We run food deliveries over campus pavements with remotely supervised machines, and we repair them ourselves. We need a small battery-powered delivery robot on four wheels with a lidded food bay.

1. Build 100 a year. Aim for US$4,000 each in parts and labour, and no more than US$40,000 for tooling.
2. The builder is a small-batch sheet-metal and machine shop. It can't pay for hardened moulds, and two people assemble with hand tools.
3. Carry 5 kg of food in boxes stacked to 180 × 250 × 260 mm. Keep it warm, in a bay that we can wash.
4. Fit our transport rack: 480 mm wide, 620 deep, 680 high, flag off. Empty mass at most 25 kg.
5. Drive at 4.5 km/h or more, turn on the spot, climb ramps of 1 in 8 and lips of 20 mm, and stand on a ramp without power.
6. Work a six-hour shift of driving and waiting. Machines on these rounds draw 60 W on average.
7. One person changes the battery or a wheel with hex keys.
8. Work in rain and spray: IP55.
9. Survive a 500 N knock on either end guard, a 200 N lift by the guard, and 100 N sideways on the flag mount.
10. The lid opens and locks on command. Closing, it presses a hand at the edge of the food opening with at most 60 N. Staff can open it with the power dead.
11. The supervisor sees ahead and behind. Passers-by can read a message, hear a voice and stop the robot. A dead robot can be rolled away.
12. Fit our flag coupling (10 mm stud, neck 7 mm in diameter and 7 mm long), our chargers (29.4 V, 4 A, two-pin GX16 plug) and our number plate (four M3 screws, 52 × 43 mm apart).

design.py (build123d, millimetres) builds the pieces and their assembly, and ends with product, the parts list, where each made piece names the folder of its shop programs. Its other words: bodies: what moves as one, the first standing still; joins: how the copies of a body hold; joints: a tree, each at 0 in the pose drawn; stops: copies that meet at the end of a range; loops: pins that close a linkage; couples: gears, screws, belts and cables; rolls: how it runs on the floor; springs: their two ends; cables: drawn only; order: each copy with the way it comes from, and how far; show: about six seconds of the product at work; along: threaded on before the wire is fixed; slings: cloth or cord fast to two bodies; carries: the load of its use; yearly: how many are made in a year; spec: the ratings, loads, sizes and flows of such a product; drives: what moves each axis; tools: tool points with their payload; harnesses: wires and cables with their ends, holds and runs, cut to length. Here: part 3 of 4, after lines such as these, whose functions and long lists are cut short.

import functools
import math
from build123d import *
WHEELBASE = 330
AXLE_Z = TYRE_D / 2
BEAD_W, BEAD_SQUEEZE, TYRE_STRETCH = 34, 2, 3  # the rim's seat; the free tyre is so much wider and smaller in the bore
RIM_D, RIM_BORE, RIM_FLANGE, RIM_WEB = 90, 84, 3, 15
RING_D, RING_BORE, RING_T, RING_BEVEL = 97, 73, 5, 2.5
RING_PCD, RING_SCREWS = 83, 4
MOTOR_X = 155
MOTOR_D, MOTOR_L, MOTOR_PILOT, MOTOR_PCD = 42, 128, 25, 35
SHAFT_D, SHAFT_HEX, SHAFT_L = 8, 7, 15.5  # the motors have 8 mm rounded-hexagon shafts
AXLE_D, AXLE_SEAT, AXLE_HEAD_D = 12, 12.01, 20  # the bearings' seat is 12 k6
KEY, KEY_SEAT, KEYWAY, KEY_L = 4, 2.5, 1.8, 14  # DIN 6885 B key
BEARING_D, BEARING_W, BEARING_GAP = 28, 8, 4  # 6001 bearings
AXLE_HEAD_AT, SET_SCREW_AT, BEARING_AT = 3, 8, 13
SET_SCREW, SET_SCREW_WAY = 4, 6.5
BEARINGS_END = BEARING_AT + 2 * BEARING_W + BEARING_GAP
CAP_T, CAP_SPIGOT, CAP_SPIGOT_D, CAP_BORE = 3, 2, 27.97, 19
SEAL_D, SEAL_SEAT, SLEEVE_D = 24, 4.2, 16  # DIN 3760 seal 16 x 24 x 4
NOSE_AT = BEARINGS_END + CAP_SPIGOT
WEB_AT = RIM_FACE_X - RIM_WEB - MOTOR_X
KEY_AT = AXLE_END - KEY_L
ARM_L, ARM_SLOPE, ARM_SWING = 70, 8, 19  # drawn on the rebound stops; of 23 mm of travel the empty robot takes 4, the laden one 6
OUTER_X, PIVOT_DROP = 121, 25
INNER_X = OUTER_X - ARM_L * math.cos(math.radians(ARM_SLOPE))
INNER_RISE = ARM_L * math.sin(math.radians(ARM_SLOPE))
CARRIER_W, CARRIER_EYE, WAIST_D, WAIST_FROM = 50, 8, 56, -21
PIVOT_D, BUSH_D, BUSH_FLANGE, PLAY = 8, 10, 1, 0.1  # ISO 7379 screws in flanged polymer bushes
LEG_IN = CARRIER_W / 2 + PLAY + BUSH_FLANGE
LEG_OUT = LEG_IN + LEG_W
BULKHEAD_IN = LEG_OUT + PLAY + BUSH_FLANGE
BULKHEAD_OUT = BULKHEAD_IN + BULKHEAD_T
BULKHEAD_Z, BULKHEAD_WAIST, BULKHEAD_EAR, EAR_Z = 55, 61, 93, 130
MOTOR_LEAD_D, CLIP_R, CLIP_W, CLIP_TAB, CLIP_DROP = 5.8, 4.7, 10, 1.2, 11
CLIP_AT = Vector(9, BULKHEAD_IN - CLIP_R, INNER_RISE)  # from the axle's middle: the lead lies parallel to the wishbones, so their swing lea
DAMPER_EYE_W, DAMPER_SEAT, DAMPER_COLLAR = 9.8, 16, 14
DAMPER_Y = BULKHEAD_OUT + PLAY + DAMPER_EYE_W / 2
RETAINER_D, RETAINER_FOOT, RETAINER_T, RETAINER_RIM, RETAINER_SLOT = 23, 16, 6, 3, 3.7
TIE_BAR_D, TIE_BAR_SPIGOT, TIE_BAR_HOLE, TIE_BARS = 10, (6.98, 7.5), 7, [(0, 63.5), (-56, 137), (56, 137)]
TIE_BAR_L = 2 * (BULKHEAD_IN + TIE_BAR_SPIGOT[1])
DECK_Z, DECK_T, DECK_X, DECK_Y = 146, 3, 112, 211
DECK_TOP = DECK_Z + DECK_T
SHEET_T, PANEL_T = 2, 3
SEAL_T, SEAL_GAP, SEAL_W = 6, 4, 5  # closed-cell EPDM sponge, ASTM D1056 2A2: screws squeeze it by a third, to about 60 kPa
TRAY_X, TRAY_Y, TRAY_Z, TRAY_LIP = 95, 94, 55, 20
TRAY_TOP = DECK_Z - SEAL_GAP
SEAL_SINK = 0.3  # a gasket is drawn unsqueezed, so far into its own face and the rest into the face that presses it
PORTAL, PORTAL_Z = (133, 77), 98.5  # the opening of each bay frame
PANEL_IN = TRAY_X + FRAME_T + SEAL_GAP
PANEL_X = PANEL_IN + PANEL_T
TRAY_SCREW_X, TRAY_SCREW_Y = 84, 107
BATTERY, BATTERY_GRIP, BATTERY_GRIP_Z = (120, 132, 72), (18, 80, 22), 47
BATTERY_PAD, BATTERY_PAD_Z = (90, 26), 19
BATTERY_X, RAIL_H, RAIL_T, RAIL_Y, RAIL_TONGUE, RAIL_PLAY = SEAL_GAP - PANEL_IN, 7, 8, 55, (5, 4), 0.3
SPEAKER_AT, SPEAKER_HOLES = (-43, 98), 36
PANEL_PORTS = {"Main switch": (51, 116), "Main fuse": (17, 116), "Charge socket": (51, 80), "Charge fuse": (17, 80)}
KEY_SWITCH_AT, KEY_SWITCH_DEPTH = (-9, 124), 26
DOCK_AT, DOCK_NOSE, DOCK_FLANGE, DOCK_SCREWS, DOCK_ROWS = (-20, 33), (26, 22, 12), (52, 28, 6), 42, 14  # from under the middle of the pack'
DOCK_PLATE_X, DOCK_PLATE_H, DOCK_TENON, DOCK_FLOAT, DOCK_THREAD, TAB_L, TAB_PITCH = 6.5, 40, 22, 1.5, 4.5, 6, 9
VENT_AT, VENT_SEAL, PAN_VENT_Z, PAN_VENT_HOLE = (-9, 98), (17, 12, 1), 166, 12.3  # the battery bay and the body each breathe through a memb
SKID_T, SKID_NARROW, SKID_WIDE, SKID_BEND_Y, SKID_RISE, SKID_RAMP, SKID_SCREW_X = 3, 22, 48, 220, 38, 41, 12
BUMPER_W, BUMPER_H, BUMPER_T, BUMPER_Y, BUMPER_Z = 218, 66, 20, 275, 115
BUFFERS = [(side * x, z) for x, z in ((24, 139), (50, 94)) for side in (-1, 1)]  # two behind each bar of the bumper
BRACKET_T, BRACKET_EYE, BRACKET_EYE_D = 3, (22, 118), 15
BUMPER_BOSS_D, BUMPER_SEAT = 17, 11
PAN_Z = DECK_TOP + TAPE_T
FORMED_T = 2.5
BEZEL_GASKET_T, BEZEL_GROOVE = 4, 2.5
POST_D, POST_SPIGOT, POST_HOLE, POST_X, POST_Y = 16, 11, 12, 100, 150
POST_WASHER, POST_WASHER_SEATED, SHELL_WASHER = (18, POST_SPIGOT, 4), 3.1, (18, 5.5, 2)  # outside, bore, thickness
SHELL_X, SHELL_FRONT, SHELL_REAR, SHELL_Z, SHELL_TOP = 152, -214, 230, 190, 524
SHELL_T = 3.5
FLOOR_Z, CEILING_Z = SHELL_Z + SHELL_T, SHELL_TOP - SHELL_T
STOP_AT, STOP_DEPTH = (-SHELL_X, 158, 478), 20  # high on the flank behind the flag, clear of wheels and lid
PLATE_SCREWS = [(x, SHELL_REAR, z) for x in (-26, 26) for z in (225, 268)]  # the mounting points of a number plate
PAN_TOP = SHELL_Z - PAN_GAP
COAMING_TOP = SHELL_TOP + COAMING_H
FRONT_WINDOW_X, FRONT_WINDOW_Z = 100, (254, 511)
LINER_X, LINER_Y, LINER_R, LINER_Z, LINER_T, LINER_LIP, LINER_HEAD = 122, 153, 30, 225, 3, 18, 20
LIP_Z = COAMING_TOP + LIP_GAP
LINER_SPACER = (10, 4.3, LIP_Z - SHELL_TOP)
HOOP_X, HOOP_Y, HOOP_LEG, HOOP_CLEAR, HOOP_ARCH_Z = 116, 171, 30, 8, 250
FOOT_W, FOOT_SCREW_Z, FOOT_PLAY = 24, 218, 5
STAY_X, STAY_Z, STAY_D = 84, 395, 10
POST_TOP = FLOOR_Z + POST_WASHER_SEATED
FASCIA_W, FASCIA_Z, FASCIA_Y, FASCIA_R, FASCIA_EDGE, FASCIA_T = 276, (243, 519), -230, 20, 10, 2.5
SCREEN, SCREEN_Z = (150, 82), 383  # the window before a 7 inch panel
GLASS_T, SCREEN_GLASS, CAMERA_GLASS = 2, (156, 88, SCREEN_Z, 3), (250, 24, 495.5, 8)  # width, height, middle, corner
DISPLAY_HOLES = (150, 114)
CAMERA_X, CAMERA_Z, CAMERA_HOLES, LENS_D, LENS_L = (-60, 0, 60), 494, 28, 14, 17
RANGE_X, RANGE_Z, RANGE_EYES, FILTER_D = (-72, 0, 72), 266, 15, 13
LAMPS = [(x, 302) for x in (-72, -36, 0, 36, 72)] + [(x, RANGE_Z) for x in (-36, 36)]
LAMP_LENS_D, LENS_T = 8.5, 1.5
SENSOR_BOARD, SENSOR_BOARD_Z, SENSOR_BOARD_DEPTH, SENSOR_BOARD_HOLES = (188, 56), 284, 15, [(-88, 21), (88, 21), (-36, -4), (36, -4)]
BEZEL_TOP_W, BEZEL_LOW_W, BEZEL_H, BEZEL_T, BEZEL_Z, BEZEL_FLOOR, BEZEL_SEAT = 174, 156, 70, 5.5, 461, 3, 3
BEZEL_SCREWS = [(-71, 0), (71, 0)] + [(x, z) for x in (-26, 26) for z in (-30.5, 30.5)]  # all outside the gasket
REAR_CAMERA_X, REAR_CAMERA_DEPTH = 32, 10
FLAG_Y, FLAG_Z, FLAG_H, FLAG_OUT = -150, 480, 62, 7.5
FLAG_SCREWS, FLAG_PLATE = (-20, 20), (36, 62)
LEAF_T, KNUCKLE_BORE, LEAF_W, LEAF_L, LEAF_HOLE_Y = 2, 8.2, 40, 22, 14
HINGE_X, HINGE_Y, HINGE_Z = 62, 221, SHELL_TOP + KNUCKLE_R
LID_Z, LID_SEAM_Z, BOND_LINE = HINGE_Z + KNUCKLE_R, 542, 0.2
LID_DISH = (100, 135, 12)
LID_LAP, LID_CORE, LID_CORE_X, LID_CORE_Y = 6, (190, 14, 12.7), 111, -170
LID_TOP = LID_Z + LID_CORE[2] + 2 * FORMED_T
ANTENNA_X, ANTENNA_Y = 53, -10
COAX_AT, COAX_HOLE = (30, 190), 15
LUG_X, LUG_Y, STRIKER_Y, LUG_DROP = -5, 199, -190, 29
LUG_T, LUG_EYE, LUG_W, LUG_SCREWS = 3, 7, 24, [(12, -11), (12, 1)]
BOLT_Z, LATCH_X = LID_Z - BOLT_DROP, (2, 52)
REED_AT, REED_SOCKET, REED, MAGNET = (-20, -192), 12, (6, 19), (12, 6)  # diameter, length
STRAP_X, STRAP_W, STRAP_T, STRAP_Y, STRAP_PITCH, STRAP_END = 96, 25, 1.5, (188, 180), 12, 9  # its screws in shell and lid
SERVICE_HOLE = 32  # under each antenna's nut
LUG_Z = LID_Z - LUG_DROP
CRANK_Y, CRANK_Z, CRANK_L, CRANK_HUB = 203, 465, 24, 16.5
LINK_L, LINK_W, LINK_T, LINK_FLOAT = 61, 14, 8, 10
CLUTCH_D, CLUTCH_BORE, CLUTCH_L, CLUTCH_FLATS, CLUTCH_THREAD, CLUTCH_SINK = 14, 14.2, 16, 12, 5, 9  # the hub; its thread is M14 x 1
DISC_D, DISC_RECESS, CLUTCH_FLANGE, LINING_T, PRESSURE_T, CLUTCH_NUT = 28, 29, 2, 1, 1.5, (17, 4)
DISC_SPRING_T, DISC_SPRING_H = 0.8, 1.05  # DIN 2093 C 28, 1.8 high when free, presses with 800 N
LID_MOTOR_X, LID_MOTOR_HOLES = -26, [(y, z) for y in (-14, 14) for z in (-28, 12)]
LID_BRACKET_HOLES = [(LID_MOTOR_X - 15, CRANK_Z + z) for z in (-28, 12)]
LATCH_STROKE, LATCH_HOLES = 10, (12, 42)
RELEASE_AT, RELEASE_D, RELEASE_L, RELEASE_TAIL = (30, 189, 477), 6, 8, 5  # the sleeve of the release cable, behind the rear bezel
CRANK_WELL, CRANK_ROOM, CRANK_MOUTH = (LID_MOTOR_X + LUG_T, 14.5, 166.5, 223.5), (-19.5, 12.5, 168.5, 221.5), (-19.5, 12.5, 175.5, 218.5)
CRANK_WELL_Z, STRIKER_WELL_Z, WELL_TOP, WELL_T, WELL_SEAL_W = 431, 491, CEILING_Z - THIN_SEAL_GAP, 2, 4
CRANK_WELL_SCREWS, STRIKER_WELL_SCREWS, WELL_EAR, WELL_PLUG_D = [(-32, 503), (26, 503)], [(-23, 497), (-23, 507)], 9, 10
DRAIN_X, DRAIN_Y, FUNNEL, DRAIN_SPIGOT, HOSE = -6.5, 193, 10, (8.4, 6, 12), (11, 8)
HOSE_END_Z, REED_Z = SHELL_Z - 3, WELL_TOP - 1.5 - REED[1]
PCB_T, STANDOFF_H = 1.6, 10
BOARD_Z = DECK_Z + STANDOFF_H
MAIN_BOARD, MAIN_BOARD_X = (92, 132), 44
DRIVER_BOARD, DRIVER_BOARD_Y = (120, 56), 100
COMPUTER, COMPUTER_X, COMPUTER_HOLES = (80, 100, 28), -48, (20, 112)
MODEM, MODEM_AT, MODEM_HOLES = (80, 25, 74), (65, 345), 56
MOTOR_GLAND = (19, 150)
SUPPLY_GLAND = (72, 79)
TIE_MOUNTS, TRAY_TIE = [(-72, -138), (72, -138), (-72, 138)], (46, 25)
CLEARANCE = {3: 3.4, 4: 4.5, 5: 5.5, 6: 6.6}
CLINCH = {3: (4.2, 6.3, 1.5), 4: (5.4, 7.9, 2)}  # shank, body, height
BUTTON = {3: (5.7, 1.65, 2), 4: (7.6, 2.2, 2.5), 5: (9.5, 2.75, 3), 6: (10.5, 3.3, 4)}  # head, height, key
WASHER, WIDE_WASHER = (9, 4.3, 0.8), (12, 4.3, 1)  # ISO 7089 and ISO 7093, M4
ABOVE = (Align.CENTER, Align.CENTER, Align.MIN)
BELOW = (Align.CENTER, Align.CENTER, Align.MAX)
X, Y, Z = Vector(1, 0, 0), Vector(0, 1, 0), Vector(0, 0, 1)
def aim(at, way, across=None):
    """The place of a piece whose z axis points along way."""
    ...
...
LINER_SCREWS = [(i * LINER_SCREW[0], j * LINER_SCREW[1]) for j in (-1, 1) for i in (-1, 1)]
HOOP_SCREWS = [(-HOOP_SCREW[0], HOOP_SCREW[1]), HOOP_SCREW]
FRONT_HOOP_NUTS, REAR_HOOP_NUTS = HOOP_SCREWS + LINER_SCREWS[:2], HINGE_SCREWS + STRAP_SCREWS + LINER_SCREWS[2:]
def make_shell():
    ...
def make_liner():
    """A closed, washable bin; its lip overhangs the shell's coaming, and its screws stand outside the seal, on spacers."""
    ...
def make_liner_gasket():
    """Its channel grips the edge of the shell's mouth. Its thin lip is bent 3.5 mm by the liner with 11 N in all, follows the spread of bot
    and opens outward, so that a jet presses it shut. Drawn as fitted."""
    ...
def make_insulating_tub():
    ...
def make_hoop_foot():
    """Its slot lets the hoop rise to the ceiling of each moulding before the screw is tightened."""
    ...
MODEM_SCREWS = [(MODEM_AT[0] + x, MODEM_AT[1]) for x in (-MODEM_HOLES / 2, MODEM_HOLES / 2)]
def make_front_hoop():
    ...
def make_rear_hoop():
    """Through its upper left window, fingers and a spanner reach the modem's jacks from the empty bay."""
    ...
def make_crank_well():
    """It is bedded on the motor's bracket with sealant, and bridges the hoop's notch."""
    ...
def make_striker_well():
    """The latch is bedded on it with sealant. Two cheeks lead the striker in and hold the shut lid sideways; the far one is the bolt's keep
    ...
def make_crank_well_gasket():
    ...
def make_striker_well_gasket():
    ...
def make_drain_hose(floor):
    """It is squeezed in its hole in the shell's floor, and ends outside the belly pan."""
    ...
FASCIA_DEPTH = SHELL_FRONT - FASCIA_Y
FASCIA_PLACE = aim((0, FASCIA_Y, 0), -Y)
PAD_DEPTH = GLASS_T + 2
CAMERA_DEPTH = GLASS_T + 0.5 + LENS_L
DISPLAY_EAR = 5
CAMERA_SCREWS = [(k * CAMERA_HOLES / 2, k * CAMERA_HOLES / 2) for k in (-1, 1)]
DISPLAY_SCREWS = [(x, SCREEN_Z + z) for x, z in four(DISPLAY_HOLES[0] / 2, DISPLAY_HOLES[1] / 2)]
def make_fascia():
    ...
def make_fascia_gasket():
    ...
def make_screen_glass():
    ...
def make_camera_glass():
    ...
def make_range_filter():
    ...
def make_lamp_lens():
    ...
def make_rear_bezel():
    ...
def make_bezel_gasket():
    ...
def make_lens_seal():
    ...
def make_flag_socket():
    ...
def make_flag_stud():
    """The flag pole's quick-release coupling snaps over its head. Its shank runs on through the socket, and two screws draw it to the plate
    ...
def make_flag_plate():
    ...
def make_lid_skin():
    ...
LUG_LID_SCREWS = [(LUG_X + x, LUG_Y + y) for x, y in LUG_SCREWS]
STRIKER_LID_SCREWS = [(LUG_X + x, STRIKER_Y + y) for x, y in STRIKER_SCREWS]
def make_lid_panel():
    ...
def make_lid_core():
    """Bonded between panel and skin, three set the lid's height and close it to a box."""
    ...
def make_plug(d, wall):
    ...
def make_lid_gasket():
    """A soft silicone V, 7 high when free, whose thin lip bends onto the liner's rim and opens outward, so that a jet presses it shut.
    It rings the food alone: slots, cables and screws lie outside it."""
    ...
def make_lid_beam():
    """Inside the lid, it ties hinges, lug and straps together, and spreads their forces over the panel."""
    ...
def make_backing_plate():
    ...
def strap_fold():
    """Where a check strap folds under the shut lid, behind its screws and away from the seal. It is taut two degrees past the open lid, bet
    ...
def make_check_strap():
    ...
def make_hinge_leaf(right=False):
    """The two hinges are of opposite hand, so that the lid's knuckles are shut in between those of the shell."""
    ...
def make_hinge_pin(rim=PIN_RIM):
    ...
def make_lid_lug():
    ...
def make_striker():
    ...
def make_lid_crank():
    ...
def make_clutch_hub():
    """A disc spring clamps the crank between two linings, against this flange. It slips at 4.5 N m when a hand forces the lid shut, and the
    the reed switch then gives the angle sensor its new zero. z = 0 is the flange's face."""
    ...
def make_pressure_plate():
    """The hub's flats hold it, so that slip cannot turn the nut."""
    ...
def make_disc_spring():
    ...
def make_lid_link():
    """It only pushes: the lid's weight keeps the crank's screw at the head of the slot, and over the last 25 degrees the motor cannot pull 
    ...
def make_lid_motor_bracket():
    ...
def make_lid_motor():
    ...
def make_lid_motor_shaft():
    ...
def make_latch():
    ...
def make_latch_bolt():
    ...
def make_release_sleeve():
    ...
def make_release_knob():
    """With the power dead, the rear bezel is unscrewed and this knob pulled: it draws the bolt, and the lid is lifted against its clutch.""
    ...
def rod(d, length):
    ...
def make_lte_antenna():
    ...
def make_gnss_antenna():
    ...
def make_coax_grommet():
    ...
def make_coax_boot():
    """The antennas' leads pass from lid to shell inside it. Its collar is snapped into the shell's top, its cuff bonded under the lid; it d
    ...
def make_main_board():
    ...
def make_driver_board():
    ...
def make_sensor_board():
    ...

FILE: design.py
USB_PORTS = {"left": (-28, -38), "middle": (-12, -38), "right": (4, -38), "rear": (-28, 38), "modem": (-12, 38)}
LINK_PORT, HDMI_PORT = (28, 0), (-24, 17)


def make_computer():
    with BuildPart() as case:  # its base plate conducts the module's heat into the deck
        Box(*COMPUTER, align=ABOVE)
        Box(COMPUTER[0], COMPUTER_HOLES[1] + 10, 3, align=ABOVE)
        with Locations((-10, 0, COMPUTER[2])), GridLocations(6, 1, 9, 1):
            Box(3.5, 52, 12, mode=Mode.SUBTRACT)
        with Locations(*[(x, y, COMPUTER[2]) for x, y in USB_PORTS.values()]):
            Box(10.4, 5.1, 9, mode=Mode.SUBTRACT)
        with Locations((*LINK_PORT, COMPUTER[2])):
            Box(7.5, 10.5, 12, mode=Mode.SUBTRACT)
        with Locations((HDMI_PORT[0], -COMPUTER[1] / 2, HDMI_PORT[1])):
            Box(15, 18, 5.5, mode=Mode.SUBTRACT)
        with Locations(*[(x - COMPUTER_X, y) for x, y in COMPUTER_SCREWS]):
            Hole(CLEARANCE[3] / 2)
    return case.part


SMA_PORTS = (-20, -4)


def make_modem():
    with BuildPart() as case:
        Box(*MODEM)
        fillet(case.edges().filter_by(Axis.Z), 3)
        with Locations(*[(x, 0, MODEM[2] / 2) for x in SMA_PORTS]):
            Cylinder(3.1, 6, align=ABOVE)
        with Locations((0, 0, -MODEM[2] / 2)), GridLocations(40, 1, 2, 1):
            Box(10.4, 6.3, 10, mode=Mode.SUBTRACT)
        with Locations(*[aim((x - MODEM_AT[0], -MODEM[1] / 2, 0), -Y) for x, _ in MODEM_SCREWS]):
            Hole(1.5, 8)
    return case.part


def make_battery():
    """It is charged in place; to change it, only the hatch comes off: it slides off its dock and out between the tyres."""
    with BuildPart() as pack:  # the origin is under the middle of its plug face
        Box(*BATTERY, align=(Align.MAX, Align.CENTER, Align.MIN))
        fillet(pack.edges().filter_by(Axis.X), 5)
        with BuildSketch(Plane.YZ):  # the dock's socket
            with Locations(DOCK_AT):
                RectangleRounded(DOCK_NOSE[0] + PLAY, DOCK_NOSE[1] + PLAY, 3)
        extrude(amount=-DOCK_NOSE[2], mode=Mode.SUBTRACT)
        deep, wide, high = BATTERY_GRIP
        with BuildSketch(Plane.XZ):  # four fingers hook behind the lip of this pocket
            with Locations((-BATTERY[0], BATTERY_GRIP_Z - high / 2)):
                Polygon((0, 0), (deep, 0), (deep, high + 10), (3, high + 10), (3, high), (0, high), align=None)
        extrude(amount=wide / 2, both=True, mode=Mode.SUBTRACT)
    return pack.part


def make_battery_dock():
    """Its nuts float in the flange, and the chamfer of its nose finds the pack. The upper tabs carry the supply, the lower ones the charge."""
    (wide, high, nose), (*flange, thick) = DOCK_NOSE, DOCK_FLANGE
    with BuildPart() as dock:  # z = 0 lies on the dock plate
        with BuildSketch(Plane.XY.offset(RAIL_T)):
            RectangleRounded(wide, high, 3)
        extrude(amount=-RAIL_T - thick - nose)
        chamfer(dock.edges().group_by(Axis.Z)[0], 2)
        with BuildSketch():
            RectangleRounded(*flange, 4)
        extrude(amount=-thick)
        with GridLocations(DOCK_SCREWS, 1, 2, 1):
            Hole(1.5, DOCK_THREAD)
        with Locations((0, 0, RAIL_T)), GridLocations(TAB_PITCH, DOCK_ROWS, 2, 2):
            Box(0.8, 6.3, TAB_L, align=ABOVE)
    return dock.part


def make_display():
    with BuildPart() as display:
        Box(165, 100, DISPLAY_EAR + 1.5, align=BELOW)
        with BuildSketch(Plane.XY.offset(-DISPLAY_EAR)):
            with GridLocations(DISPLAY_HOLES[0], 1, 2, 1):
                RectangleRounded(10, DISPLAY_HOLES[1] + 10, 3)
            with GridLocations(*DISPLAY_HOLES, 2, 2):
                Circle(1.6, mode=Mode.SUBTRACT)
        extrude(amount=-1.5)
        with Locations((0, 22)):  # its controller, with the sockets facing down
            Box(140, 50, 20, align=BELOW)
        with Locations((-40, -3, -14)):
            Box(15, 18, 5.5, mode=Mode.SUBTRACT)
        with Locations((40, -3, -14)):
            Box(7.9, 10, 6.3, mode=Mode.SUBTRACT)
    return display.part


def make_camera():
    with BuildPart() as camera:
        Box(CAMERA_HOLES + 4, CAMERA_HOLES + 4, PCB_T, align=BELOW)
        with GridLocations(CAMERA_HOLES, CAMERA_HOLES, 2, 2):
            Hole(1.2)
        Box(16, 16, 6, align=ABOVE)
        add(turned((0, 6), (12, 6), (12, 9), (LENS_D, 9), (LENS_D, LENS_L), (10, LENS_L), (9, LENS_L - 1), (0, LENS_L - 0.2)))  # M12 x 0.5 lens
        with Locations((0, -12, -PCB_T)):
            Box(12, 8, 6, align=BELOW)
        with Locations((0, -16, -PCB_T - 3)):
            Box(10.4, 9, 4.9, mode=Mode.SUBTRACT)
    return camera.part


def make_range_sensor():
    with BuildPart() as sensor:
        Box(35, 18, 5, align=ABOVE)
        with GridLocations(RANGE_EYES, 1, 2, 1):
            Cylinder(6, SENSOR_BOARD_DEPTH - FASCIA_T - 0.5, align=ABOVE)
    return sensor.part


PORT_DEPTH = 30


def panel_part(*head):
    """A part on an M16 x 1 bush, with two tabs behind it; head is its profile before the panel."""
    with BuildPart() as part:
        add(turned((0, TAB_L - PORT_DEPTH), (14, TAB_L - PORT_DEPTH), (14, -12), (16, -12), (16, 0), *head))
        with Locations((0, 0, -PORT_DEPTH)), GridLocations(TAB_PITCH, 1, 2, 1):
            Box(0.8, 6.3, TAB_L, align=ABOVE)
    return part.part


def make_main_switch():
    with BuildPart() as switch:
        add(panel_part((21, 0), (21, 2), (17, 4), (0, 4)))
        Box(16, 4, 11, align=ABOVE)
    return switch.part


def make_fuse_holder():
    return panel_part((20, 0), (20, 2), (15, 2), (14, 10), (0, 10))


def make_stop_switch():
    with BuildPart() as switch:  # a 30 mm mushroom head on an M16 x 1 bush, with two solder tabs
        add(turned((0, 4 - STOP_DEPTH), (14, 4 - STOP_DEPTH), (14, -12), (16, -12), (16, 0), (22, 0), (22, 3), (14, 3), (14, 9), (30, 9), (30, 18), (0, 18)))
        fillet(switch.edges().group_by(Axis.Z)[-1], 6)
        with Locations((0, 0, -STOP_DEPTH)), GridLocations(6, 1, 2, 1):
            Box(0.5, 2.8, 4, align=ABOVE)
    return switch.part


def make_key_switch():
    """Turned, it frees all four brakes, so that a dead or stopped robot can be rolled away."""
    with BuildPart() as switch:  # an M12 x 1 bush, with two solder tabs
        add(turned((0, 4 - KEY_SWITCH_DEPTH), (10.5, 4 - KEY_SWITCH_DEPTH), (10.5, -12), (12, -12), (12, 0), (16, 0), (16, 2), (13, 3.5), (0, 3.5)))
        Box(1.5, 6, 4, align=ABOVE, mode=Mode.SUBTRACT)
        with Locations((0, 0, -KEY_SWITCH_DEPTH)), GridLocations(1, 6, 1, 2):
            Box(2.8, 0.5, 4, align=ABOVE)
    return switch.part


def make_charge_socket():
    return panel_part((19, 0), (19, 2), (16, 2), (16, 3), (18, 3), (18, 8), (16, 9), (0, 9))


def make_vent():
    return turned((0, -10), (12, -10), (12, 0), (17, 0), (17, 4), (14, 6), (0, 6))


def make_speaker():
    with BuildPart() as speaker:
        with BuildSketch():
            RectangleRounded(SPEAKER_HOLES + 9, SPEAKER_HOLES + 9, 4)
        extrude(amount=-7)
        Cylinder(13, 20, align=BELOW)
        Cone(8, 18, 5, align=BELOW, mode=Mode.SUBTRACT)
        with GridLocations(SPEAKER_HOLES, SPEAKER_HOLES, 2, 2):
            Hole(1.5)
    return speaker.part


def make_tie_mount():
    with BuildPart() as mount:
        Box(19, 19, 1.5, align=ABOVE)
        Box(6, 10, 5, align=ABOVE)
        with Locations((0, 0, 1.5)):
            Box(6, 5, 2, align=ABOVE, mode=Mode.SUBTRACT)
    return mount.part


# ================================================================ standard parts
def with_socket(screw, key, top, depth):
    with BuildPart() as part:
        add(screw)
        with BuildSketch(Plane.XY.offset(top)):
            RegularPolygon(key / 2, 6, major_radius=False)
        extrude(amount=-depth, mode=Mode.SUBTRACT)
    return part.part


def tip(d, length):
    return (0, -length), (0.77 * d, -length), (d, 0.12 * d - length)


@functools.cache
def make_button_screw(d, length):
    head, high, key = BUTTON[d]
    return with_socket(turned(*tip(d, length), (d, 0), (head, 0), (head, 0.15 * high), (0.91 * head, 0.4 * high), (0.7 * head, 0.75 * high), (0.42 * head, high), (0, high)), key, high, 0.6 * high)


def make_cap_screw(d, length):
    return with_socket(turned(*tip(d, length), (d, 0), (1.75 * d, 0), (1.75 * d, 0.9 * d), (1.58 * d, d), (0, d)), 0.75 * d, d, 0.55 * d)


def make_countersunk_screw(d, length):
    return with_socket(turned(*tip(d, length), (d, -0.62 * d), (2.24 * d, 0), (0, 0)), BUTTON[d][2], 0, 0.44 * d)


def make_set_screw(d, length):
    return with_socket(turned(*tip(d, length), (d, 0), (0, 0)), d / 2, 0, d / 2)


@functools.cache
def make_shoulder_screw(length):
    """ISO 7379, 8 mm with an M6 thread; z = 0 is the step that seats."""
    return with_socket(turned(*tip(6, 11), (6, 0), (PIVOT_D - 0.03, 0), (PIVOT_D - 0.03, length), (13, length), (13, length + 5), (12, length + 5.5), (0, length + 5.5)), 4, length + 5.5, 3.3)


@functools.cache
def make_tapping_screw(d, length):
    with BuildPart() as screw:
        add(turned((0, -length), (0.2 * d, -length), (d, 0.8 * d - length), (d, 0), (1.9 * d, 0), (1.9 * d, 0.48 * d), (1.24 * d, 0.83 * d), (0, 0.83 * d)))
        with Locations((0, 0, 0.83 * d)), PolarLocations(0, 2, angular_range=180):
            Box(d, 0.2 * d, 0.9 * d, mode=Mode.SUBTRACT)
    return screw.part

@functools.cache
def make_nut(d, across, high, collar=0.0):
    with BuildPart() as nut:
        with BuildSketch():
            RegularPolygon(across / 2, 6, major_radius=False)
        extrude(amount=high)
        edge = across / 16
        add(turned((0, 0), (across - 0.1, 0), (1.16 * across, edge), (1.16 * across, high - edge), (across - 0.1, high), (0, high)), mode=Mode.INTERSECT)
        if collar:
            add(turned((0, high), (0.94 * across, high), (0.8 * across, high + collar), (0, high + collar)))
        Hole(d / 2)
    return nut.part


@functools.cache
def make_clinch_nut(d):
    shank, body, high = CLINCH[d]
    return turned((d, -0.9), (shank, -0.9), (shank, 0), (body, 0), (body, high), (d, high))


@functools.cache
def make_insert(d, length):
    return turned((d, -length), (d + 1, -length), (d + 1, 0), (d, 0))


def make_gland(d, across, high, bore):
    with BuildPart() as gland:
        add(turned((0, -8), (d, -8), (d, 0), (0.8 * across, 0.1), (0.8 * across, 5.5), (1.12 * across, 5.5), (1.12 * across, high - 6), (0.8 * across, high), (0, high)))
        with BuildSketch():
            RegularPolygon(across / 2, 6, major_radius=False)
        extrude(amount=3.5)
        Hole(bore / 2)
    return gland.part


# ================================================================ places
# A corner's frame lies at the middle of its axle, x toward its wheel; side is the way to its bumper, along the frame's y.
CORNERS = [(f"{end_name} {hand_name}", Pos(0, end * WHEELBASE / 2, AXLE_Z) * Rot(0, 0, 90 - 90 * hand), end * hand)
           for end, end_name in ((-1, "front"), (1, "rear")) for hand, hand_name in ((1, "left"), (-1, "right"))]
ENDS = [Rot(0, 0, 180), Rot(0, 0, 0)]  # front, rear
LEVELS = (-PIVOT_DROP, PIVOT_DROP)
BEZEL_PLACE = aim((0, SHELL_REAR, BEZEL_Z), Y, -X)
CRANK_WAY = (-Y).rotate(Axis.X, -crank_angle(0))
CRANK_PIN = Vector(LUG_X, CRANK_Y, CRANK_Z) + CRANK_WAY * CRANK_L
CRANK_PLACE = aim((LUG_X - LINK_T, CRANK_Y, CRANK_Z), X, CRANK_WAY)
CLUTCH_PLACE = aim((LUG_X, CRANK_Y, CRANK_Z), -X, Z)
LUG_PIN = Vector(LUG_X, LUG_Y, LUG_Z)
BATTERY_AT = Vector(BATTERY_X + BATTERY[0], 0, TRAY_Z + SHEET_T + RAIL_H)
DOCK_PLACE = aim(BATTERY_AT + Vector(DOCK_PLATE_X, *DOCK_AT), X)
MODEM_PLACE = Pos(MODEM_AT[0], HOOP_Y + SHEET_T + MODEM[1] / 2, MODEM_AT[1])
CAMERA_PLACES = [FASCIA_PLACE * Pos(x, CAMERA_Z, -CAMERA_DEPTH) for x in CAMERA_X] + [BEZEL_PLACE * Pos(-REAR_CAMERA_X, 0, -REAR_CAMERA_DEPTH)]


def station(at):
    """A place on a wheel's axis, so far outward of the motor's face."""
    return aim((MOTOR_X + at, 0, 0), X)


def circle_of(pcd, count):
    return [Rot(0, 0, 45 + 360 * k / count) * Pos(pcd / 2, 0) for k in range(count)]


def on_damper(side, at):
    """A place on a damper's axis, so far above its lower pin."""
    return Pos(0, side * DAMPER_Y, 0) * aim(damper_foot(), DAMPER_HEAD - damper_foot(), Y.cross(DAMPER_HEAD - damper_foot())) * Pos(0, 0, at)


def cornered(piece, *places):
    """Copies at all four corners; a place may depend on the corner's side."""
    return [frame * (place(side) if callable(place) else place) * piece for _, frame, side in CORNERS for place in places]


def copies(piece, points, way=Z):
    return [aim(point, way) * piece for point in points]


def at_height(points, z):
    return [(x, y, z) for x, y in points]


if __name__ == "__main__":
    rim_face = WEB_AT + RIM_WEB
    bearings = [station(BEARING_AT), station(BEARINGS_END - BEARING_W)]
    pivot_screw, bush, camera, leaf, disc = make_shoulder_screw(10), make_bush(), make_camera(), make_hinge_leaf(), make_range_filter()
    skid, bracket, bumper, driver = make_skid_plate(), make_bumper_bracket(), make_bumper(), make_driver_board()
    sensor, lens, bay_frame, panel_gasket = make_range_sensor(), make_lamp_lens(), make_bay_frame(), make_panel_gasket()
    strap_seats = [Pos(x, y, SHELL_TOP + STRAP_T) for x, y in STRAP_SCREWS] + [aim((x, y, LID_Z - STRAP_T), -Z) for x, y in STRAP_LID_SCREWS]
    bulkhead, buffer, right_leaf, core = make_bulkhead(), make_bumper_buffer(), make_hinge_leaf(right=True), make_lid_core()
    flag_top = (-SHELL_X - FLAG_OUT, FLAG_Y, FLAG_Z + FLAG_H / 2)
    strap, foot, axles = make_check_strap(), make_hoop_foot(), (-WHEELBASE / 2, WHEELBASE / 2)
    tie_bar_seats = [aim((x, y + s * BULKHEAD_OUT, z), Y * s) for y in axles for s in (-1, 1) for x, z in TIE_BARS]
    foot_seats = [end * aim((x, HOOP_Y - SHEET_T, FOOT_SCREW_Z), -Y) for end in ENDS for x in (-POST_X, POST_X)]
    vents = [aim((PANEL_X, *VENT_AT), X), Pos(0, 0, PAN_Z) * PAN_VENT]

    assembly = Compound(children=[
        Pos(0, 0, DECK_Z) * make_deck(),  # Deck-1
        *copies(tube(4.2, 3, STANDOFF_H), at_height(STANDOFFS, DECK_Z)),  # Standoff
        *copies(make_clinch_nut(3), at_height(COMPUTER_SCREWS, DECK_Z), -Z),  # Deck nut
        *copies(make_deck_drain(), at_height(DECK_DRAINS, DECK_TOP)),  # Deck drain
        Pos(0, 0, DECK_TOP) * make_pan_tape(),  # Pan tape-1
        Pos(0, 0, PAN_Z) * make_belly_pan(),  # Belly pan-1
        *copies(make_post(), at_height(POSTS, DECK_TOP)),  # Post
        *copies(make_button_screw(5, 12), at_height(POSTS, DECK_Z), -Z),  # Post screw
        *copies(make_gland(12, 15, 22, 6.5), at_height(four(*MOTOR_GLAND), DECK_TOP)),  # Motor gland
        *copies(make_nut(12, 18, 6), at_height(four(*MOTOR_GLAND), DECK_Z), -Z),  # Motor gland nut
        Pos(*SUPPLY_GLAND, DECK_TOP) * make_gland(16, 19, 25, 10),  # Supply gland-1
        aim((*SUPPLY_GLAND, DECK_Z), -Z) * make_nut(16, 24, 8),  # Supply gland nut-1
        *[Pos(0, y, 0) * end * bulkhead for y, end in zip(BULKHEADS, 2 * ENDS)],  # Bulkhead
        *cornered(bush, *[aim((INNER_X, s * BULKHEAD_IN, INNER_RISE + z), Y * s) for s in (-1, 1) for z in LEVELS]),  # Inner bush
        *copies(make_tie_bar(), [(x, y - TIE_BAR_L / 2, z) for y in axles for x, z in TIE_BARS], Y),  # Tie bar
        *[seat * tube(*WIDE_WASHER) for seat in tie_bar_seats],  # Tie bar washer
        *[seat * Pos(0, 0, WIDE_WASHER[2]) * make_button_screw(4, 10) for seat in tie_bar_seats],  # Tie bar screw
        *copies(make_button_screw(5, 12), at_height(DECK_SCREWS, DECK_TOP)),  # Deck screw
        *cornered(make_wishbone(), Pos(INNER_X, 0, INNER_RISE + PIVOT_DROP) * Rot(0, ARM_SLOPE, 0) * Rot(180, 0, 0)),  # Wishbone
        *cornered(make_wishbone(bosses=True), Pos(INNER_X, 0, INNER_RISE - PIVOT_DROP) * Rot(0, ARM_SLOPE, 0)),  # Lower wishbone
        *cornered(bush, *[aim((OUTER_X, s * LEG_IN, z), Y * s) for s in (-1, 1) for z in LEVELS]),  # Outer bush
        *cornered(pivot_screw, *[aim((INNER_X, s * LEG_OUT, INNER_RISE + z), Y * s) for s in (-1, 1) for z in LEVELS]),  # Inner pivot screw
        *cornered(pivot_screw, *[aim((OUTER_X, s * CARRIER_W / 2, z), Y * s) for s in (-1, 1) for z in LEVELS]),  # Outer pivot screw
        *cornered(make_hub_carrier(), Pos(MOTOR_X, 0, 0)),  # Hub carrier
        *cornered(make_gearmotor(), station(0)),  # Gearmotor
        *cornered(make_gearmotor_shaft(), station(0)),  # Gearmotor shaft
        *cornered(make_lead_clip(), Pos(CLIP_AT)),  # Lead clip
        *cornered(make_button_screw(4, 8), aim(CLIP_AT + Vector(0, CLIP_R - CLIP_TAB, -CLIP_DROP), -Y)),  # Clip screw
        *cornered(make_axle(), station(0)),  # Axle
        *cornered(make_set_screw(SET_SCREW, 6), aim((MOTOR_X + SET_SCREW_AT, SHAFT_HEX / 2 + 5.98, 0), Y)),  # Axle set screw
        *cornered(make_carrier_plug(), aim((MOTOR_X + SET_SCREW_AT, CARRIER_W / 2, 0), Y)),  # Carrier plug
        *cornered(tube(17.1, AXLE_D, BEARING_W), *bearings),  # Bearing inner ring
        *cornered(tube(BEARING_D, 17.7, BEARING_W), *bearings),  # Bearing outer ring
        *cornered(make_inner_spacer(), station(BEARING_AT + BEARING_W)),  # Inner spacer
        *cornered(make_outer_spacer(), station(BEARING_AT + BEARING_W)),  # Outer spacer
        *cornered(make_bearing_cap(), station(NOSE_AT)),  # Bearing cap
        *cornered(make_shaft_seal(), station(BEARINGS_END + SEAL_SEAT - 4)),  # Shaft seal
        *cornered(make_cap_screw(4, 45), *[station(NOSE_AT + CAP_T) * p for p in circle_of(MOTOR_PCD, 4)]),  # Motor screw
        *cornered(make_seal_sleeve(), station(BEARINGS_END)),  # Seal sleeve
        *cornered(make_key(), station(KEY_AT + KEY_L / 2) * Pos(AXLE_D / 2 - KEY_SEAT, 0)),  # Key
        *cornered(make_rim(), station(rim_face)),  # Rim
        *cornered(make_tyre(), station(rim_face - BEAD_W / 2)),  # Tyre
        *cornered(make_bead_ring(), station(rim_face)),  # Bead ring
        *cornered(make_countersunk_screw(3, 10), *[station(rim_face + RING_T) * p for p in circle_of(RING_PCD, RING_SCREWS)]),  # Ring screw
        *cornered(make_hub_cap(), station(rim_face)),  # Hub cap
        *cornered(make_countersunk_screw(5, 16), station(rim_face + RING_T)),  # Hub screw
        *cornered(make_damper_body(), lambda side: on_damper(side, DAMPER_L)),  # Damper body
        *cornered(make_damper_rod(), lambda side: on_damper(side, 0)),  # Damper rod
        *cornered(make_spring(), lambda side: on_damper(side, DAMPER_SEAT)),  # Spring
        *cornered(make_spring_retainer(), lambda side: on_damper(side, DAMPER_SEAT - RETAINER_T)),  # Spring retainer
        *cornered(pivot_screw, lambda side: aim(DAMPER_HEAD + Y * side * BULKHEAD_OUT, Y * side)),  # Damper top screw
        *cornered(pivot_screw, lambda side: aim(damper_foot() + Y * side * BULKHEAD_OUT, Y * side)),  # Damper foot screw
        make_tray(),  # Tray-1
        *copies(make_clinch_nut(4), at_height(four(TRAY_SCREW_X, TRAY_SCREW_Y), TRAY_TOP - SHEET_T), -Z),  # Tray nut
        *[end * bay_frame for end in ENDS],  # Bay frame
        *[aim((s * PANEL_IN, y, z), X * s) * make_insert(4, 8) for s in (-1, 1) for y, z in PANEL_SCREWS],  # Panel insert
        Pos(0, 0, TRAY_TOP - SEAL_SINK) * make_tray_gasket(),  # Tray gasket-1
        *copies(make_button_screw(4, 12), at_height(four(TRAY_SCREW_X, TRAY_SCREW_Y), DECK_TOP)),  # Tray screw
        *copies(make_battery_rail(), [(0, y, TRAY_Z + SHEET_T) for y in (-RAIL_Y, RAIL_Y)]),  # Battery rail
        DOCK_PLACE * Pos(-DOCK_AT[0], 0) * make_dock_plate(),  # Dock plate-1
        DOCK_PLACE * make_battery_dock(),  # Battery dock-1
        *[DOCK_PLACE * Pos(s * DOCK_SCREWS / 2, 0, RAIL_T) * make_button_screw(3, 12) for s in (-1, 1)],  # Dock screw
        Pos(BATTERY_AT) * make_battery(),  # Battery-1
        aim((-PANEL_X, 0, 0), X) * make_battery_hatch(),  # Battery hatch-1
        aim((-PANEL_IN, 0, BATTERY_AT.Z + BATTERY_PAD_Z), X) * make_battery_pad(),  # Battery pad-1
        aim((PANEL_IN, 0, 0), X) * make_service_panel(),  # Service panel-1
        *[aim((s * (PANEL_IN + SEAL_SINK), 0, PORTAL_Z), -X * s) * panel_gasket for s in (-1, 1)],  # Panel gasket
        *[aim((s * PANEL_X, y, z), X * s) * make_button_screw(4, 10) for s in (-1, 1) for y, z in PANEL_SCREWS],  # Panel screw
        aim((PANEL_X, *PANEL_PORTS["Main switch"]), X) * make_main_switch(),  # Main switch-1
        aim((PANEL_X, *PANEL_PORTS["Main fuse"]), X) * make_fuse_holder(),  # Main fuse-1
        aim((PANEL_X, *PANEL_PORTS["Charge socket"]), X) * make_charge_socket(),  # Charge socket-1
        aim((PANEL_X, *PANEL_PORTS["Charge fuse"]), X) * make_fuse_holder(),  # Charge fuse-1
        *copies(make_nut(16, 24, 8), [(PANEL_IN, y, z) for y, z in PANEL_PORTS.values()], -X),  # Port nut
        aim((PANEL_X, *KEY_SWITCH_AT), X) * make_key_switch(),  # Key switch-1
        aim((PANEL_IN, *KEY_SWITCH_AT), -X) * make_nut(12, 18, 6),  # Key switch nut-1
        *[place * tube(*VENT_SEAL) for place in vents],  # Vent seal
        *[place * Pos(0, 0, 0.8 * VENT_SEAL[2]) * make_vent() for place in vents],  # Vent
        *[place * aim((0, 0, -wall), -Z) * make_nut(12, 18, 6) for place, wall in zip(vents, (PANEL_T, FORMED_T))],  # Vent nut
        aim((PANEL_IN, *SPEAKER_AT), X) * make_speaker(),  # Speaker-1
        *copies(make_button_screw(3, 8), [(PANEL_X, y, z) for y, z in SPEAKER_SCREWS], X),  # Speaker screw
        *[end * Pos(0, 0, BULKHEAD_Z) * skid for end in ENDS],  # Skid plate
        *copies(make_countersunk_screw(4, 12), [(x, y, BULKHEAD_Z - SKID_T) for y in BULKHEADS for x in (-SKID_SCREW_X, SKID_SCREW_X)], -Z),  # Skid screw
        *[end * aim((x, END_Y, z), Y) * buffer for end in ENDS for x, z in BUFFERS],  # Bumper buffer
        *[end * aim((0, BRACKET_Y + BRACKET_T, 0), -Y) * bracket for end in ENDS],  # Bumper bracket
        *[end * Pos(0, BUMPER_Y, BUMPER_Z) * bumper for end in ENDS],  # Bumper
        *[end * aim((x, BRACKET_Y + BRACKET_T + BUMPER_SEAT, z), Y) * make_button_screw(6, 20) for end in ENDS for x, z in BUFFERS],  # Bumper screw
        Pos(MAIN_BOARD_X, 0, BOARD_Z) * make_main_board(),  # Main board-1
        *[end * Pos(0, DRIVER_BOARD_Y, BOARD_Z) * driver for end in ENDS],  # Driver board
        *copies(make_button_screw(3, 8), at_height(STANDOFFS, BOARD_Z + PCB_T)),  # Board screw
        Pos(COMPUTER_X, 0, DECK_TOP) * make_computer(),  # Computer-1
        *copies(make_button_screw(3, 8), at_height(COMPUTER_SCREWS, DECK_TOP + 3)),  # Computer screw
        *copies(make_tie_mount(), at_height(TIE_MOUNTS, DECK_TOP)),  # Tie mount
        aim((*TRAY_TIE, DECK_Z), -Z) * make_tie_mount(),  # Tray tie mount-1
        Pos(0, 0, PAN_TOP) * make_pan_gasket(),  # Pan gasket-1
        make_shell(),  # Shell-1
        *copies(tube(*POST_WASHER), at_height(POSTS, POST_TOP), -Z),  # Post washer
        *copies(tube(*SHELL_WASHER), at_height(POSTS[:2], POST_TOP)),  # Shell washer
        *copies(make_button_screw(5, 12), at_height(POSTS[:2], POST_TOP + SHELL_WASHER[2]) + at_height(POSTS[2:], POST_TOP + SHEET_T)),  # Shell screw
        Pos(-SHELL_X, FLAG_Y, FLAG_Z) * Rot(0, 0, 180) * make_flag_socket(),  # Flag socket-1
        aim((SHELL_T - SHELL_X, FLAG_Y, FLAG_Z), X) * make_flag_plate(),  # Flag plate-1
        Pos(flag_top) * make_flag_stud(),  # Flag stud-1
        *copies(make_button_screw(4, 16), [(SHELL_T + SHEET_T - SHELL_X, FLAG_Y, FLAG_Z + z) for z in FLAG_SCREWS], X),  # Flag screw
        aim(STOP_AT, -X, Z) * make_stop_switch(),  # Stop switch-1
        aim(Vector(STOP_AT) + X * SHELL_T, X) * make_nut(16, 24, 8),  # Stop nut-1
        *copies(make_insert(3, 4), PLATE_SCREWS, Y),  # Plate insert
        *copies(make_button_screw(3, 6), PLATE_SCREWS, Y),  # Plate screw
        FASCIA_PLACE * make_fascia(),  # Fascia-1
        *copies(make_insert(4, 8), [(x, SHELL_FRONT, z) for x, z in FASCIA_SCREWS], Y),  # Fascia insert
        *copies(make_button_screw(4, 10), [(x, SHELL_FRONT + SHELL_T, z) for x, z in FASCIA_SCREWS], Y),  # Fascia screw
        FASCIA_PLACE * Pos(0, sum(FRONT_WINDOW_Z) / 2, SEAL_GAP + SEAL_SINK - SEAL_T - FASCIA_DEPTH) * make_fascia_gasket(),  # Fascia gasket-1
        FASCIA_PLACE * Pos(0, 0, -GLASS_T) * make_screen_glass(),  # Screen glass-1
        FASCIA_PLACE * Pos(0, 0, -GLASS_T) * make_camera_glass(),  # Camera glass-1
        *[FASCIA_PLACE * Pos(x - RANGE_EYES / 2, RANGE_Z, -LENS_T) * disc for x in RANGE_X],  # Emitter filter
        *[FASCIA_PLACE * Pos(x + RANGE_EYES / 2, RANGE_Z, -LENS_T) * disc for x in RANGE_X],  # Receiver filter
        *[FASCIA_PLACE * Pos(x, z, -LENS_T) * lens for x, z in LAMPS],  # Lamp lens
        FASCIA_PLACE * Pos(0, SCREEN_Z, -PAD_DEPTH) * make_display(),  # Display-1
        *copies(make_tapping_screw(3, 8), [(x, FASCIA_Y + PAD_DEPTH + DISPLAY_EAR + 1.5, z) for x, z in DISPLAY_SCREWS], Y),  # Display screw
        FASCIA_PLACE * Pos(0, SENSOR_BOARD_Z, -SENSOR_BOARD_DEPTH - PCB_T) * make_sensor_board(),  # Sensor board-1
        *[FASCIA_PLACE * Pos(x, RANGE_Z, -SENSOR_BOARD_DEPTH) * sensor for x in RANGE_X],  # Range sensor
        *copies(make_tapping_screw(3, 8), [(x, FASCIA_Y + SENSOR_BOARD_DEPTH + PCB_T, SENSOR_BOARD_Z + z) for x, z in SENSOR_BOARD_HOLES], Y),  # Sensor board screw
        *[place * camera for place in CAMERA_PLACES[:3]],  # Front camera
        CAMERA_PLACES[3] * camera,  # Rear camera-1
        *[place * aim((x, y, -PCB_T), -Z) * make_tapping_screw(2.2, 6.5) for place in CAMERA_PLACES for x, y in CAMERA_SCREWS],  # Camera screw
        make_front_hoop(),  # Front hoop-1
        make_rear_hoop(),  # Rear hoop-1
        *copies(make_clinch_nut(4), at_height(FRONT_HOOP_NUTS + REAR_HOOP_NUTS, CEILING_Z - SHEET_T), -Z),  # Hoop nut
        *[end * Pos(x, POST_Y, POST_TOP) * foot for end in ENDS for x in (-POST_X, POST_X)],  # Hoop foot
        *[seat * aim((0, 0, -2 * SHEET_T), -Z) * make_clinch_nut(4) for seat in foot_seats],  # Foot nut
        *[seat * tube(*WASHER) for seat in foot_seats],  # Foot washer
        *[seat * Pos(0, 0, WASHER[2]) * make_button_screw(4, 10) for seat in foot_seats],  # Foot screw
        *copies(make_button_screw(4, 8), at_height(HOOP_SCREWS, SHELL_TOP)),  # Hoop screw
        Pos(0, STRIKER_Y, BOLT_Z) * make_latch(),  # Latch-1
        Pos(0, STRIKER_Y, BOLT_Z) * make_latch_bolt(),  # Latch bolt-1
        *copies(make_button_screw(3, 8), [(x, -HOOP_Y, BOLT_Z) for x in LATCH_HOLES], Y),  # Latch screw
        make_striker_well(),  # Striker well-1
        make_crank_well(),  # Crank well-1
        Pos(0, 0, WELL_TOP) * make_striker_well_gasket(),  # Striker well gasket-1
        Pos(0, 0, WELL_TOP) * make_crank_well_gasket(),  # Crank well gasket-1
        *[aim((x, s * HOOP_Y, z), Y * -s) * make_tapping_screw(3, 8) for s, screws in ((-1, STRIKER_WELL_SCREWS), (1, CRANK_WELL_SCREWS)) for x, z in screws],  # Well screw
        aim((CRANK_WELL[1], CRANK_Y, CRANK_Z), -X) * make_plug(WELL_PLUG_D, WELL_T),  # Well plug-1
        Pos(DRAIN_X, -DRAIN_Y, HOSE_END_Z) * make_drain_hose(STRIKER_WELL_Z),  # Front drain hose-1
        Pos(DRAIN_X, DRAIN_Y, HOSE_END_Z) * make_drain_hose(CRANK_WELL_Z),  # Rear drain hose-1
        Pos(*REED_AT, REED_Z) * rod(*REED),  # Reed switch-1
        aim(RELEASE_AT, Y) * make_release_sleeve(),  # Release sleeve-1
        aim(Vector(RELEASE_AT) + Y * RELEASE_L, Y) * make_release_knob(),  # Release knob-1
        *copies(make_wall_stay(), [(x, HOOP_Y + SHEET_T, STAY_Z) for x in (-STAY_X, STAY_X)], Y),  # Wall stay
        *[aim((x, y, STAY_Z), way) * make_button_screw(4, 10) for y, way in ((HOOP_Y, -Y), (SHELL_REAR, Y)) for x in (-STAY_X, STAY_X)],  # Stay screw
        MODEM_PLACE * make_modem(),  # Modem-1
        *copies(make_button_screw(3, 8), [(x, HOOP_Y, z) for x, z in MODEM_SCREWS], -Y),  # Modem screw
        Pos(LID_MOTOR_X, CRANK_Y, CRANK_Z) * make_lid_motor_bracket(),  # Lid motor bracket-1
        *copies(make_clinch_nut(4), [(x, HOOP_Y + SHEET_T + LUG_T, z) for x, z in LID_BRACKET_HOLES], Y),  # Lid bracket nut
        *copies(make_button_screw(4, 8), [(x, HOOP_Y, z) for x, z in LID_BRACKET_HOLES], -Y),  # Lid bracket screw
        Pos(LID_MOTOR_X, CRANK_Y, CRANK_Z) * make_lid_motor(),  # Lid motor-1
        aim((LID_MOTOR_X, CRANK_Y, CRANK_Z), X, Z) * make_lid_motor_shaft(),  # Lid motor shaft-1
        *copies(make_button_screw(4, 10), [(LID_MOTOR_X + LUG_T, CRANK_Y + y, CRANK_Z + z) for y, z in LID_MOTOR_HOLES], X),  # Lid motor screw
        CRANK_PLACE * make_lid_crank(),  # Lid crank-1
        CLUTCH_PLACE * make_clutch_hub(),  # Clutch hub-1
        *[CLUTCH_PLACE * Pos(0, 0, z) * tube(DISC_D, CLUTCH_BORE, LINING_T) for z in (CLUTCH_FLANGE, LINK_T)],  # Clutch lining
        CLUTCH_PLACE * Pos(0, 0, LINK_T + LINING_T) * make_pressure_plate(),  # Pressure plate-1
        CLUTCH_PLACE * Pos(0, 0, LINK_T + LINING_T + PRESSURE_T) * make_disc_spring(),  # Disc spring-1
        CLUTCH_PLACE * Pos(0, 0, LINK_T + LINING_T + PRESSURE_T + DISC_SPRING_H) * make_nut(CLUTCH_D, *CLUTCH_NUT),  # Clutch nut-1
        aim(CLUTCH_PLACE.position, X) * make_countersunk_screw(4, 10),  # Clutch screw-1
        aim(CRANK_PIN + X, X, LUG_PIN - CRANK_PIN) * make_lid_link(),  # Lid link-1
        *copies(pivot_screw, [CRANK_PIN, LUG_PIN], X),  # Link screw
        aim(LUG_PIN - X * LUG_T, -X) * make_nut(6, 10, 5.2, 1.8),  # Link nut-1
        make_insulating_tub(),  # Insulating tub-1
        make_liner(),  # Liner-1
        Pos(0, 0, COAMING_TOP) * make_liner_gasket(),  # Liner gasket-1
        *copies(tube(*LINER_SPACER), at_height(LINER_SCREWS, SHELL_TOP)),  # Liner spacer
        *copies(make_button_screw(4, 20), at_height(LINER_SCREWS, LIP_Z + LINER_T)),  # Liner screw

        *[Pos(HINGE_X, HINGE_Y, HINGE_Z) * Rot(0, turn, 0) * leaf for turn in (0, 180)],  # Left hinge leaf
        *[Pos(-HINGE_X, HINGE_Y, HINGE_Z) * Rot(0, turn, 0) * right_leaf for turn in (0, 180)],  # Right hinge leaf
        *copies(make_button_screw(4, 10), at_height(HINGE_SCREWS, SHELL_TOP + LEAF_T)),  # Hinge screw
        *[aim((s * (HINGE_X + LEAF_W / 2), HINGE_Y, HINGE_Z), -X * s) * make_hinge_pin() for s in (1, -1)],  # Hinge pin
        Pos(0, 0, LID_Z) * make_lid_panel(),  # Lid panel-1
        Pos(0, 0, LID_Z + FORMED_T) * make_lid_beam(),  # Lid beam-1
        Pos(0, 0, LID_Z + FORMED_T) * make_backing_plate(),  # Backing plate-1
        *[Pos(x, y, LID_Z + FORMED_T) * Rot(0, 0, turn) * core for x, y, turn in ((-LID_CORE_X, 0, 90), (LID_CORE_X, 0, 90), (0, LID_CORE_Y, 0))],  # Lid core
        Pos(*REED_AT, LID_Z + FORMED_T) * rod(*MAGNET),  # Lid magnet-1
        Pos(LUG_X, LUG_Y, LID_Z) * make_lid_lug(),  # Lid lug-1
        Pos(LUG_X, STRIKER_Y, LID_Z) * make_striker(),  # Striker-1
        *copies(make_button_screw(4, 10), at_height(HINGE_SCREWS, LID_Z - LEAF_T), -Z),  # Lid screw
        *copies(make_button_screw(4, 12), at_height(LUG_LID_SCREWS + STRIKER_LID_SCREWS, LID_Z - LUG_T), -Z),  # Lug screw
        *[Pos(x, strap_fold(), HINGE_Z) * Rot(0, 0, 180) * strap for x in (-STRAP_X, STRAP_X)],  # Check strap
        *[seat * tube(*WASHER) for seat in strap_seats],  # Strap washer
        *[seat * Pos(0, 0, WASHER[2]) * make_button_screw(4, 10) for seat in strap_seats],  # Strap screw
        *copies(make_plug(SERVICE_HOLE, FORMED_T), [(x, ANTENNA_Y, LID_Z - LID_DISH[2]) for x in (-ANTENNA_X, ANTENNA_X)]),  # Lid plug
        Pos(0, 0, LID_Z) * make_lid_gasket(),  # Lid gasket-1
        Pos(*COAX_AT, LID_Z) * make_coax_grommet(),  # Coax grommet-1
        Pos(*COAX_AT, SHELL_TOP) * make_coax_boot(),  # Coax boot-1
        Pos(0, 0, LID_SEAM_Z) * make_lid_skin(),  # Lid skin-1
        Pos(-ANTENNA_X, ANTENNA_Y, LID_TOP) * make_lte_antenna(),  # LTE antenna-1
        Pos(ANTENNA_X, ANTENNA_Y, LID_TOP) * make_gnss_antenna(),  # GNSS antenna-1
        *copies(make_nut(12, 18, 6), [(x, ANTENNA_Y, LID_TOP - FORMED_T) for x in (-ANTENNA_X, ANTENNA_X)], -Z),  # Antenna nut
        BEZEL_PLACE * make_rear_bezel(),  # Rear bezel-1
        BEZEL_PLACE * Pos(0, 0, (BEZEL_GROOVE - BEZEL_GASKET_T) / 2) * make_bezel_gasket(),  # Bezel gasket-1
        BEZEL_PLACE * Pos(-REAR_CAMERA_X, 0, (BEZEL_T + 1) / 2) * make_lens_seal(),  # Lens seal-1
        *copies(make_insert(3, 4), [(x, SHELL_REAR, BEZEL_Z + z) for x, z in BEZEL_SCREWS], Y),  # Bezel insert
        *copies(make_button_screw(3, 8), [(x, SHELL_REAR + BEZEL_SEAT, BEZEL_Z + z) for x, z in BEZEL_SCREWS], Y),  # Bezel screw
    ])


# ================================================================ product
def named(piece, *numbers):
    return [f"{piece}-{n}" for n in numbers]


def every(piece, count):
    return named(piece, *range(1, count + 1))


def share(piece, k, each):
    """The copies of a piece that belong to the k-th corner or end."""
    return named(piece, *range((k - 1) * each + 1, k * each + 1))


def put(what, way=None, travel=30):
    step = {"put": [what] if isinstance(what, str) else what}
    if isinstance(way, list):
        return {**step, "path": way}
    return {**step, "from": way, "travel": travel} if way else step


def group(name, *steps):
    return {"group": name, "steps": list(steps)}


def thread(male, d, pitch, start, way, length):
    return {"male": male, "d": d, "pitch": pitch, "from": Vector(start), "to": Vector(start) + way * length}


SHEET, BAR, STAINLESS, TURNED_STAINLESS, ACETAL = "aluminium 5052-H32", "aluminium 6061-T6", "stainless steel 304", "stainless steel 303", "acetal (POM)"
BLACK, BLACK_COAT, ANODISED, WHITE = "#17171b plastic", "#1b1b1e paint", "#1b1b1e anodised", "#ecebe6 plastic"

MADE = {  # material, finish
    "Deck": (SHEET, BLACK_COAT), "Tray": (SHEET, BLACK_COAT), "Battery hatch": (SHEET, BLACK_COAT), "Service panel": (SHEET, BLACK_COAT),
    "Skid plate": (SHEET, BLACK_COAT), "Bumper bracket": (SHEET, "aluminium"), "Front hoop": (SHEET, "aluminium"), "Rear hoop": (SHEET, "aluminium"),
    "Lid motor bracket": (SHEET, "aluminium"), "Bulkhead": (BAR, ANODISED), "Wishbone": (BAR, ANODISED), "Hub carrier": (BAR, ANODISED),
    "Bearing cap": (BAR, ANODISED), "Rim": (BAR, ANODISED), "Bead ring": (BAR, "aluminium"), "Hub cap": (BAR, "aluminium"),
    "Outer spacer": (BAR, "aluminium"), "Post": (BAR, "aluminium"), "Wall stay": (BAR, "aluminium"), "Lid crank": (BAR, ANODISED),
    "Flag stud": (TURNED_STAINLESS, "blackened steel"), "Axle": (TURNED_STAINLESS, "stainless steel"), "Inner spacer": (TURNED_STAINLESS, "stainless steel"),
    "Seal sleeve": (TURNED_STAINLESS, "stainless steel"), "Hinge pin": (STAINLESS, "stainless steel"), "Spring": (STAINLESS, "stainless steel"),
    **dict.fromkeys(("Left hinge leaf", "Right hinge leaf", "Lid lug", "Striker", "Pressure plate"), (STAINLESS, "stainless steel")),
    "Lid core": ("foam", WHITE),  # rigid PET core foam
    "Lid beam": (BAR, "aluminium"), "Backing plate": (BAR, "aluminium"), "Clutch hub": (TURNED_STAINLESS, "stainless steel"), "Bay frame": ("PA12", BLACK_COAT),
    "Lower wishbone": (BAR, ANODISED), "Tie bar": (BAR, ANODISED), "Hoop foot": (SHEET, "aluminium"), "Flag plate": (SHEET, "aluminium"),
    "Crank well": ("PA12", BLACK_COAT), "Striker well": ("PA12", BLACK_COAT), "Pan tape": ("foam", "black rubber"),  # the tape is acrylic foam
    "Check strap": ("fabric", BLACK),  # polyester webbing
    "Battery rail": (ACETAL, BLACK), "Dock plate": (ACETAL, BLACK), "Lid link": (ACETAL, BLACK),
    "Shell": ("HDPE", WHITE), "Liner": ("PP", "#d9dadc plastic"), "Insulating tub": ("foam", "#4a4a4e plastic"),  # the tub is expanded polypropylene
    "Belly pan": ("ASA", BLACK), "Lid panel": ("ASA", BLACK), "Lid skin": ("ASA", WHITE),
    "Fascia": ("PA12", "#1c1b24 paint"), "Bumper": ("PA12", BLACK), "Rear bezel": ("PA12", BLACK), "Flag socket": ("PA12", BLACK),
    "Screen glass": ("PC", "#a9c2f5 clear"), "Camera glass": ("PC", "#15141c clear"), "Lamp lens": ("acrylic", "#62616a clear"),
    **dict.fromkeys(("Fascia gasket", "Bezel gasket", "Tray gasket", "Panel gasket", "Crank well gasket", "Striker well gasket", "Battery pad"),
                    ("foam", "black rubber")),  # closed-cell EPDM sponge
    "Main board": ("FR4", "green plastic"), "Driver board": ("FR4", "green plastic"), "Sensor board": ("FR4", "green plastic")}

# Machine, set and shoulder screws carry a locking patch, which also seals their thread; the steel ones are coated with black zinc flake
# The heads of those that pass through the shell are bedded in butyl sealant
# Switches, fuse holders, sockets and glands come with a sealing washer under their heads
STANDARD = {
    "ISO7380 M3x6": ["Plate screw"], "ISO7380 M3x8": ["Board screw", "Computer screw", "Speaker screw", "Latch screw", "Modem screw", "Bezel screw"],
    "ISO7380 M3x12": ["Dock screw"], "ISO10642 M4x10": ["Clutch screw"],
    "ISO7380 M4x8": ["Hoop screw", "Lid bracket screw", "Clip screw"], "ISO7380 M4x12": ["Tray screw", "Lug screw"], "ORING 14x2": ["Lens seal"],
    "ISO7380 M4x10": ["Fascia screw", "Stay screw", "Hinge screw", "Panel screw", "Lid motor screw", "Lid screw", "Strap screw", "Tie bar screw", "Foot screw"],
    "ISO7380 M5x12": ["Deck screw", "Shell screw", "Post screw"], "ISO7380 M6x20": ["Bumper screw"], "ISO7380 M4x20": ["Liner screw"],
    "ISO7380 M4x16": ["Flag screw"], "ISO4762 M4x45": ["Motor screw"], "ISO10642 M3x10": ["Ring screw"], "ISO10642 M4x12": ["Skid screw"],
    "ISO10642 M5x16": ["Hub screw"], "ISO4026 M4x6": ["Axle set screw"], "TAPPING 2.2x6.5": ["Camera screw"],
    "TAPPING 3x8": ["Display screw", "Sensor board screw", "Well screw"], "INSERT M3x4": ["Bezel insert", "Plate insert"],
    "CLINCH M3": ["Deck nut"], "CLINCH M4": ["Tray nut", "Hoop nut", "Foot nut", "Lid bracket nut"], "STANDOFF M3x10": ["Standoff"],
    "INSERT M4x8": ["Fascia insert", "Panel insert"], "ISO7089 M4": ["Strap washer", "Foot washer"], "ISO7040 M6": ["Link nut"],
    "ISO4035 M12x1": ["Antenna nut", "Key switch nut"], "ISO4035 M12x1.5": ["Motor gland nut", "Vent nut"], "ISO4035 M16x1": ["Port nut", "Stop nut"], "ISO4035 M16x1.5": ["Supply gland nut"],
    "GLAND M12": ["Motor gland"], "GLAND M16": ["Supply gland"], "BEARING 6001": ["Bearing inner ring", "Bearing outer ring"]}


def bought(name, material, finish, grams, *threads):
    return {"bought": name, "material": material, "finish": finish, "grams": grams, **({"threads": list(threads)} if threads else {})}


WHEEL_MOTOR = "planetary gear motor 42 mm 24 V 55 W 27:1 165 rpm IP65 with hexagon shaft, Hall encoder, spring-applied brake and side cable elbow"
LID_MOTOR = "worm gear motor 5840 12 V 12 W 290:1, self-locking, with sealed, end-tapped hexagon shaft and position sensor"
DAMPER = "oil damper 80 mm with spring seats and rubber end stops"
LATCH = "solenoid latch 12 V 6 W, 10 mm stroke, bevelled spring bolt with wiper and bolt switch"
RELEASE = "Bowden release cable 3 x 600 with sleeve and knob"
BUSH = bought("flanged polymer plain bearing 8 x 10 x 9", ACETAL, "#55565a plastic", 0.5)
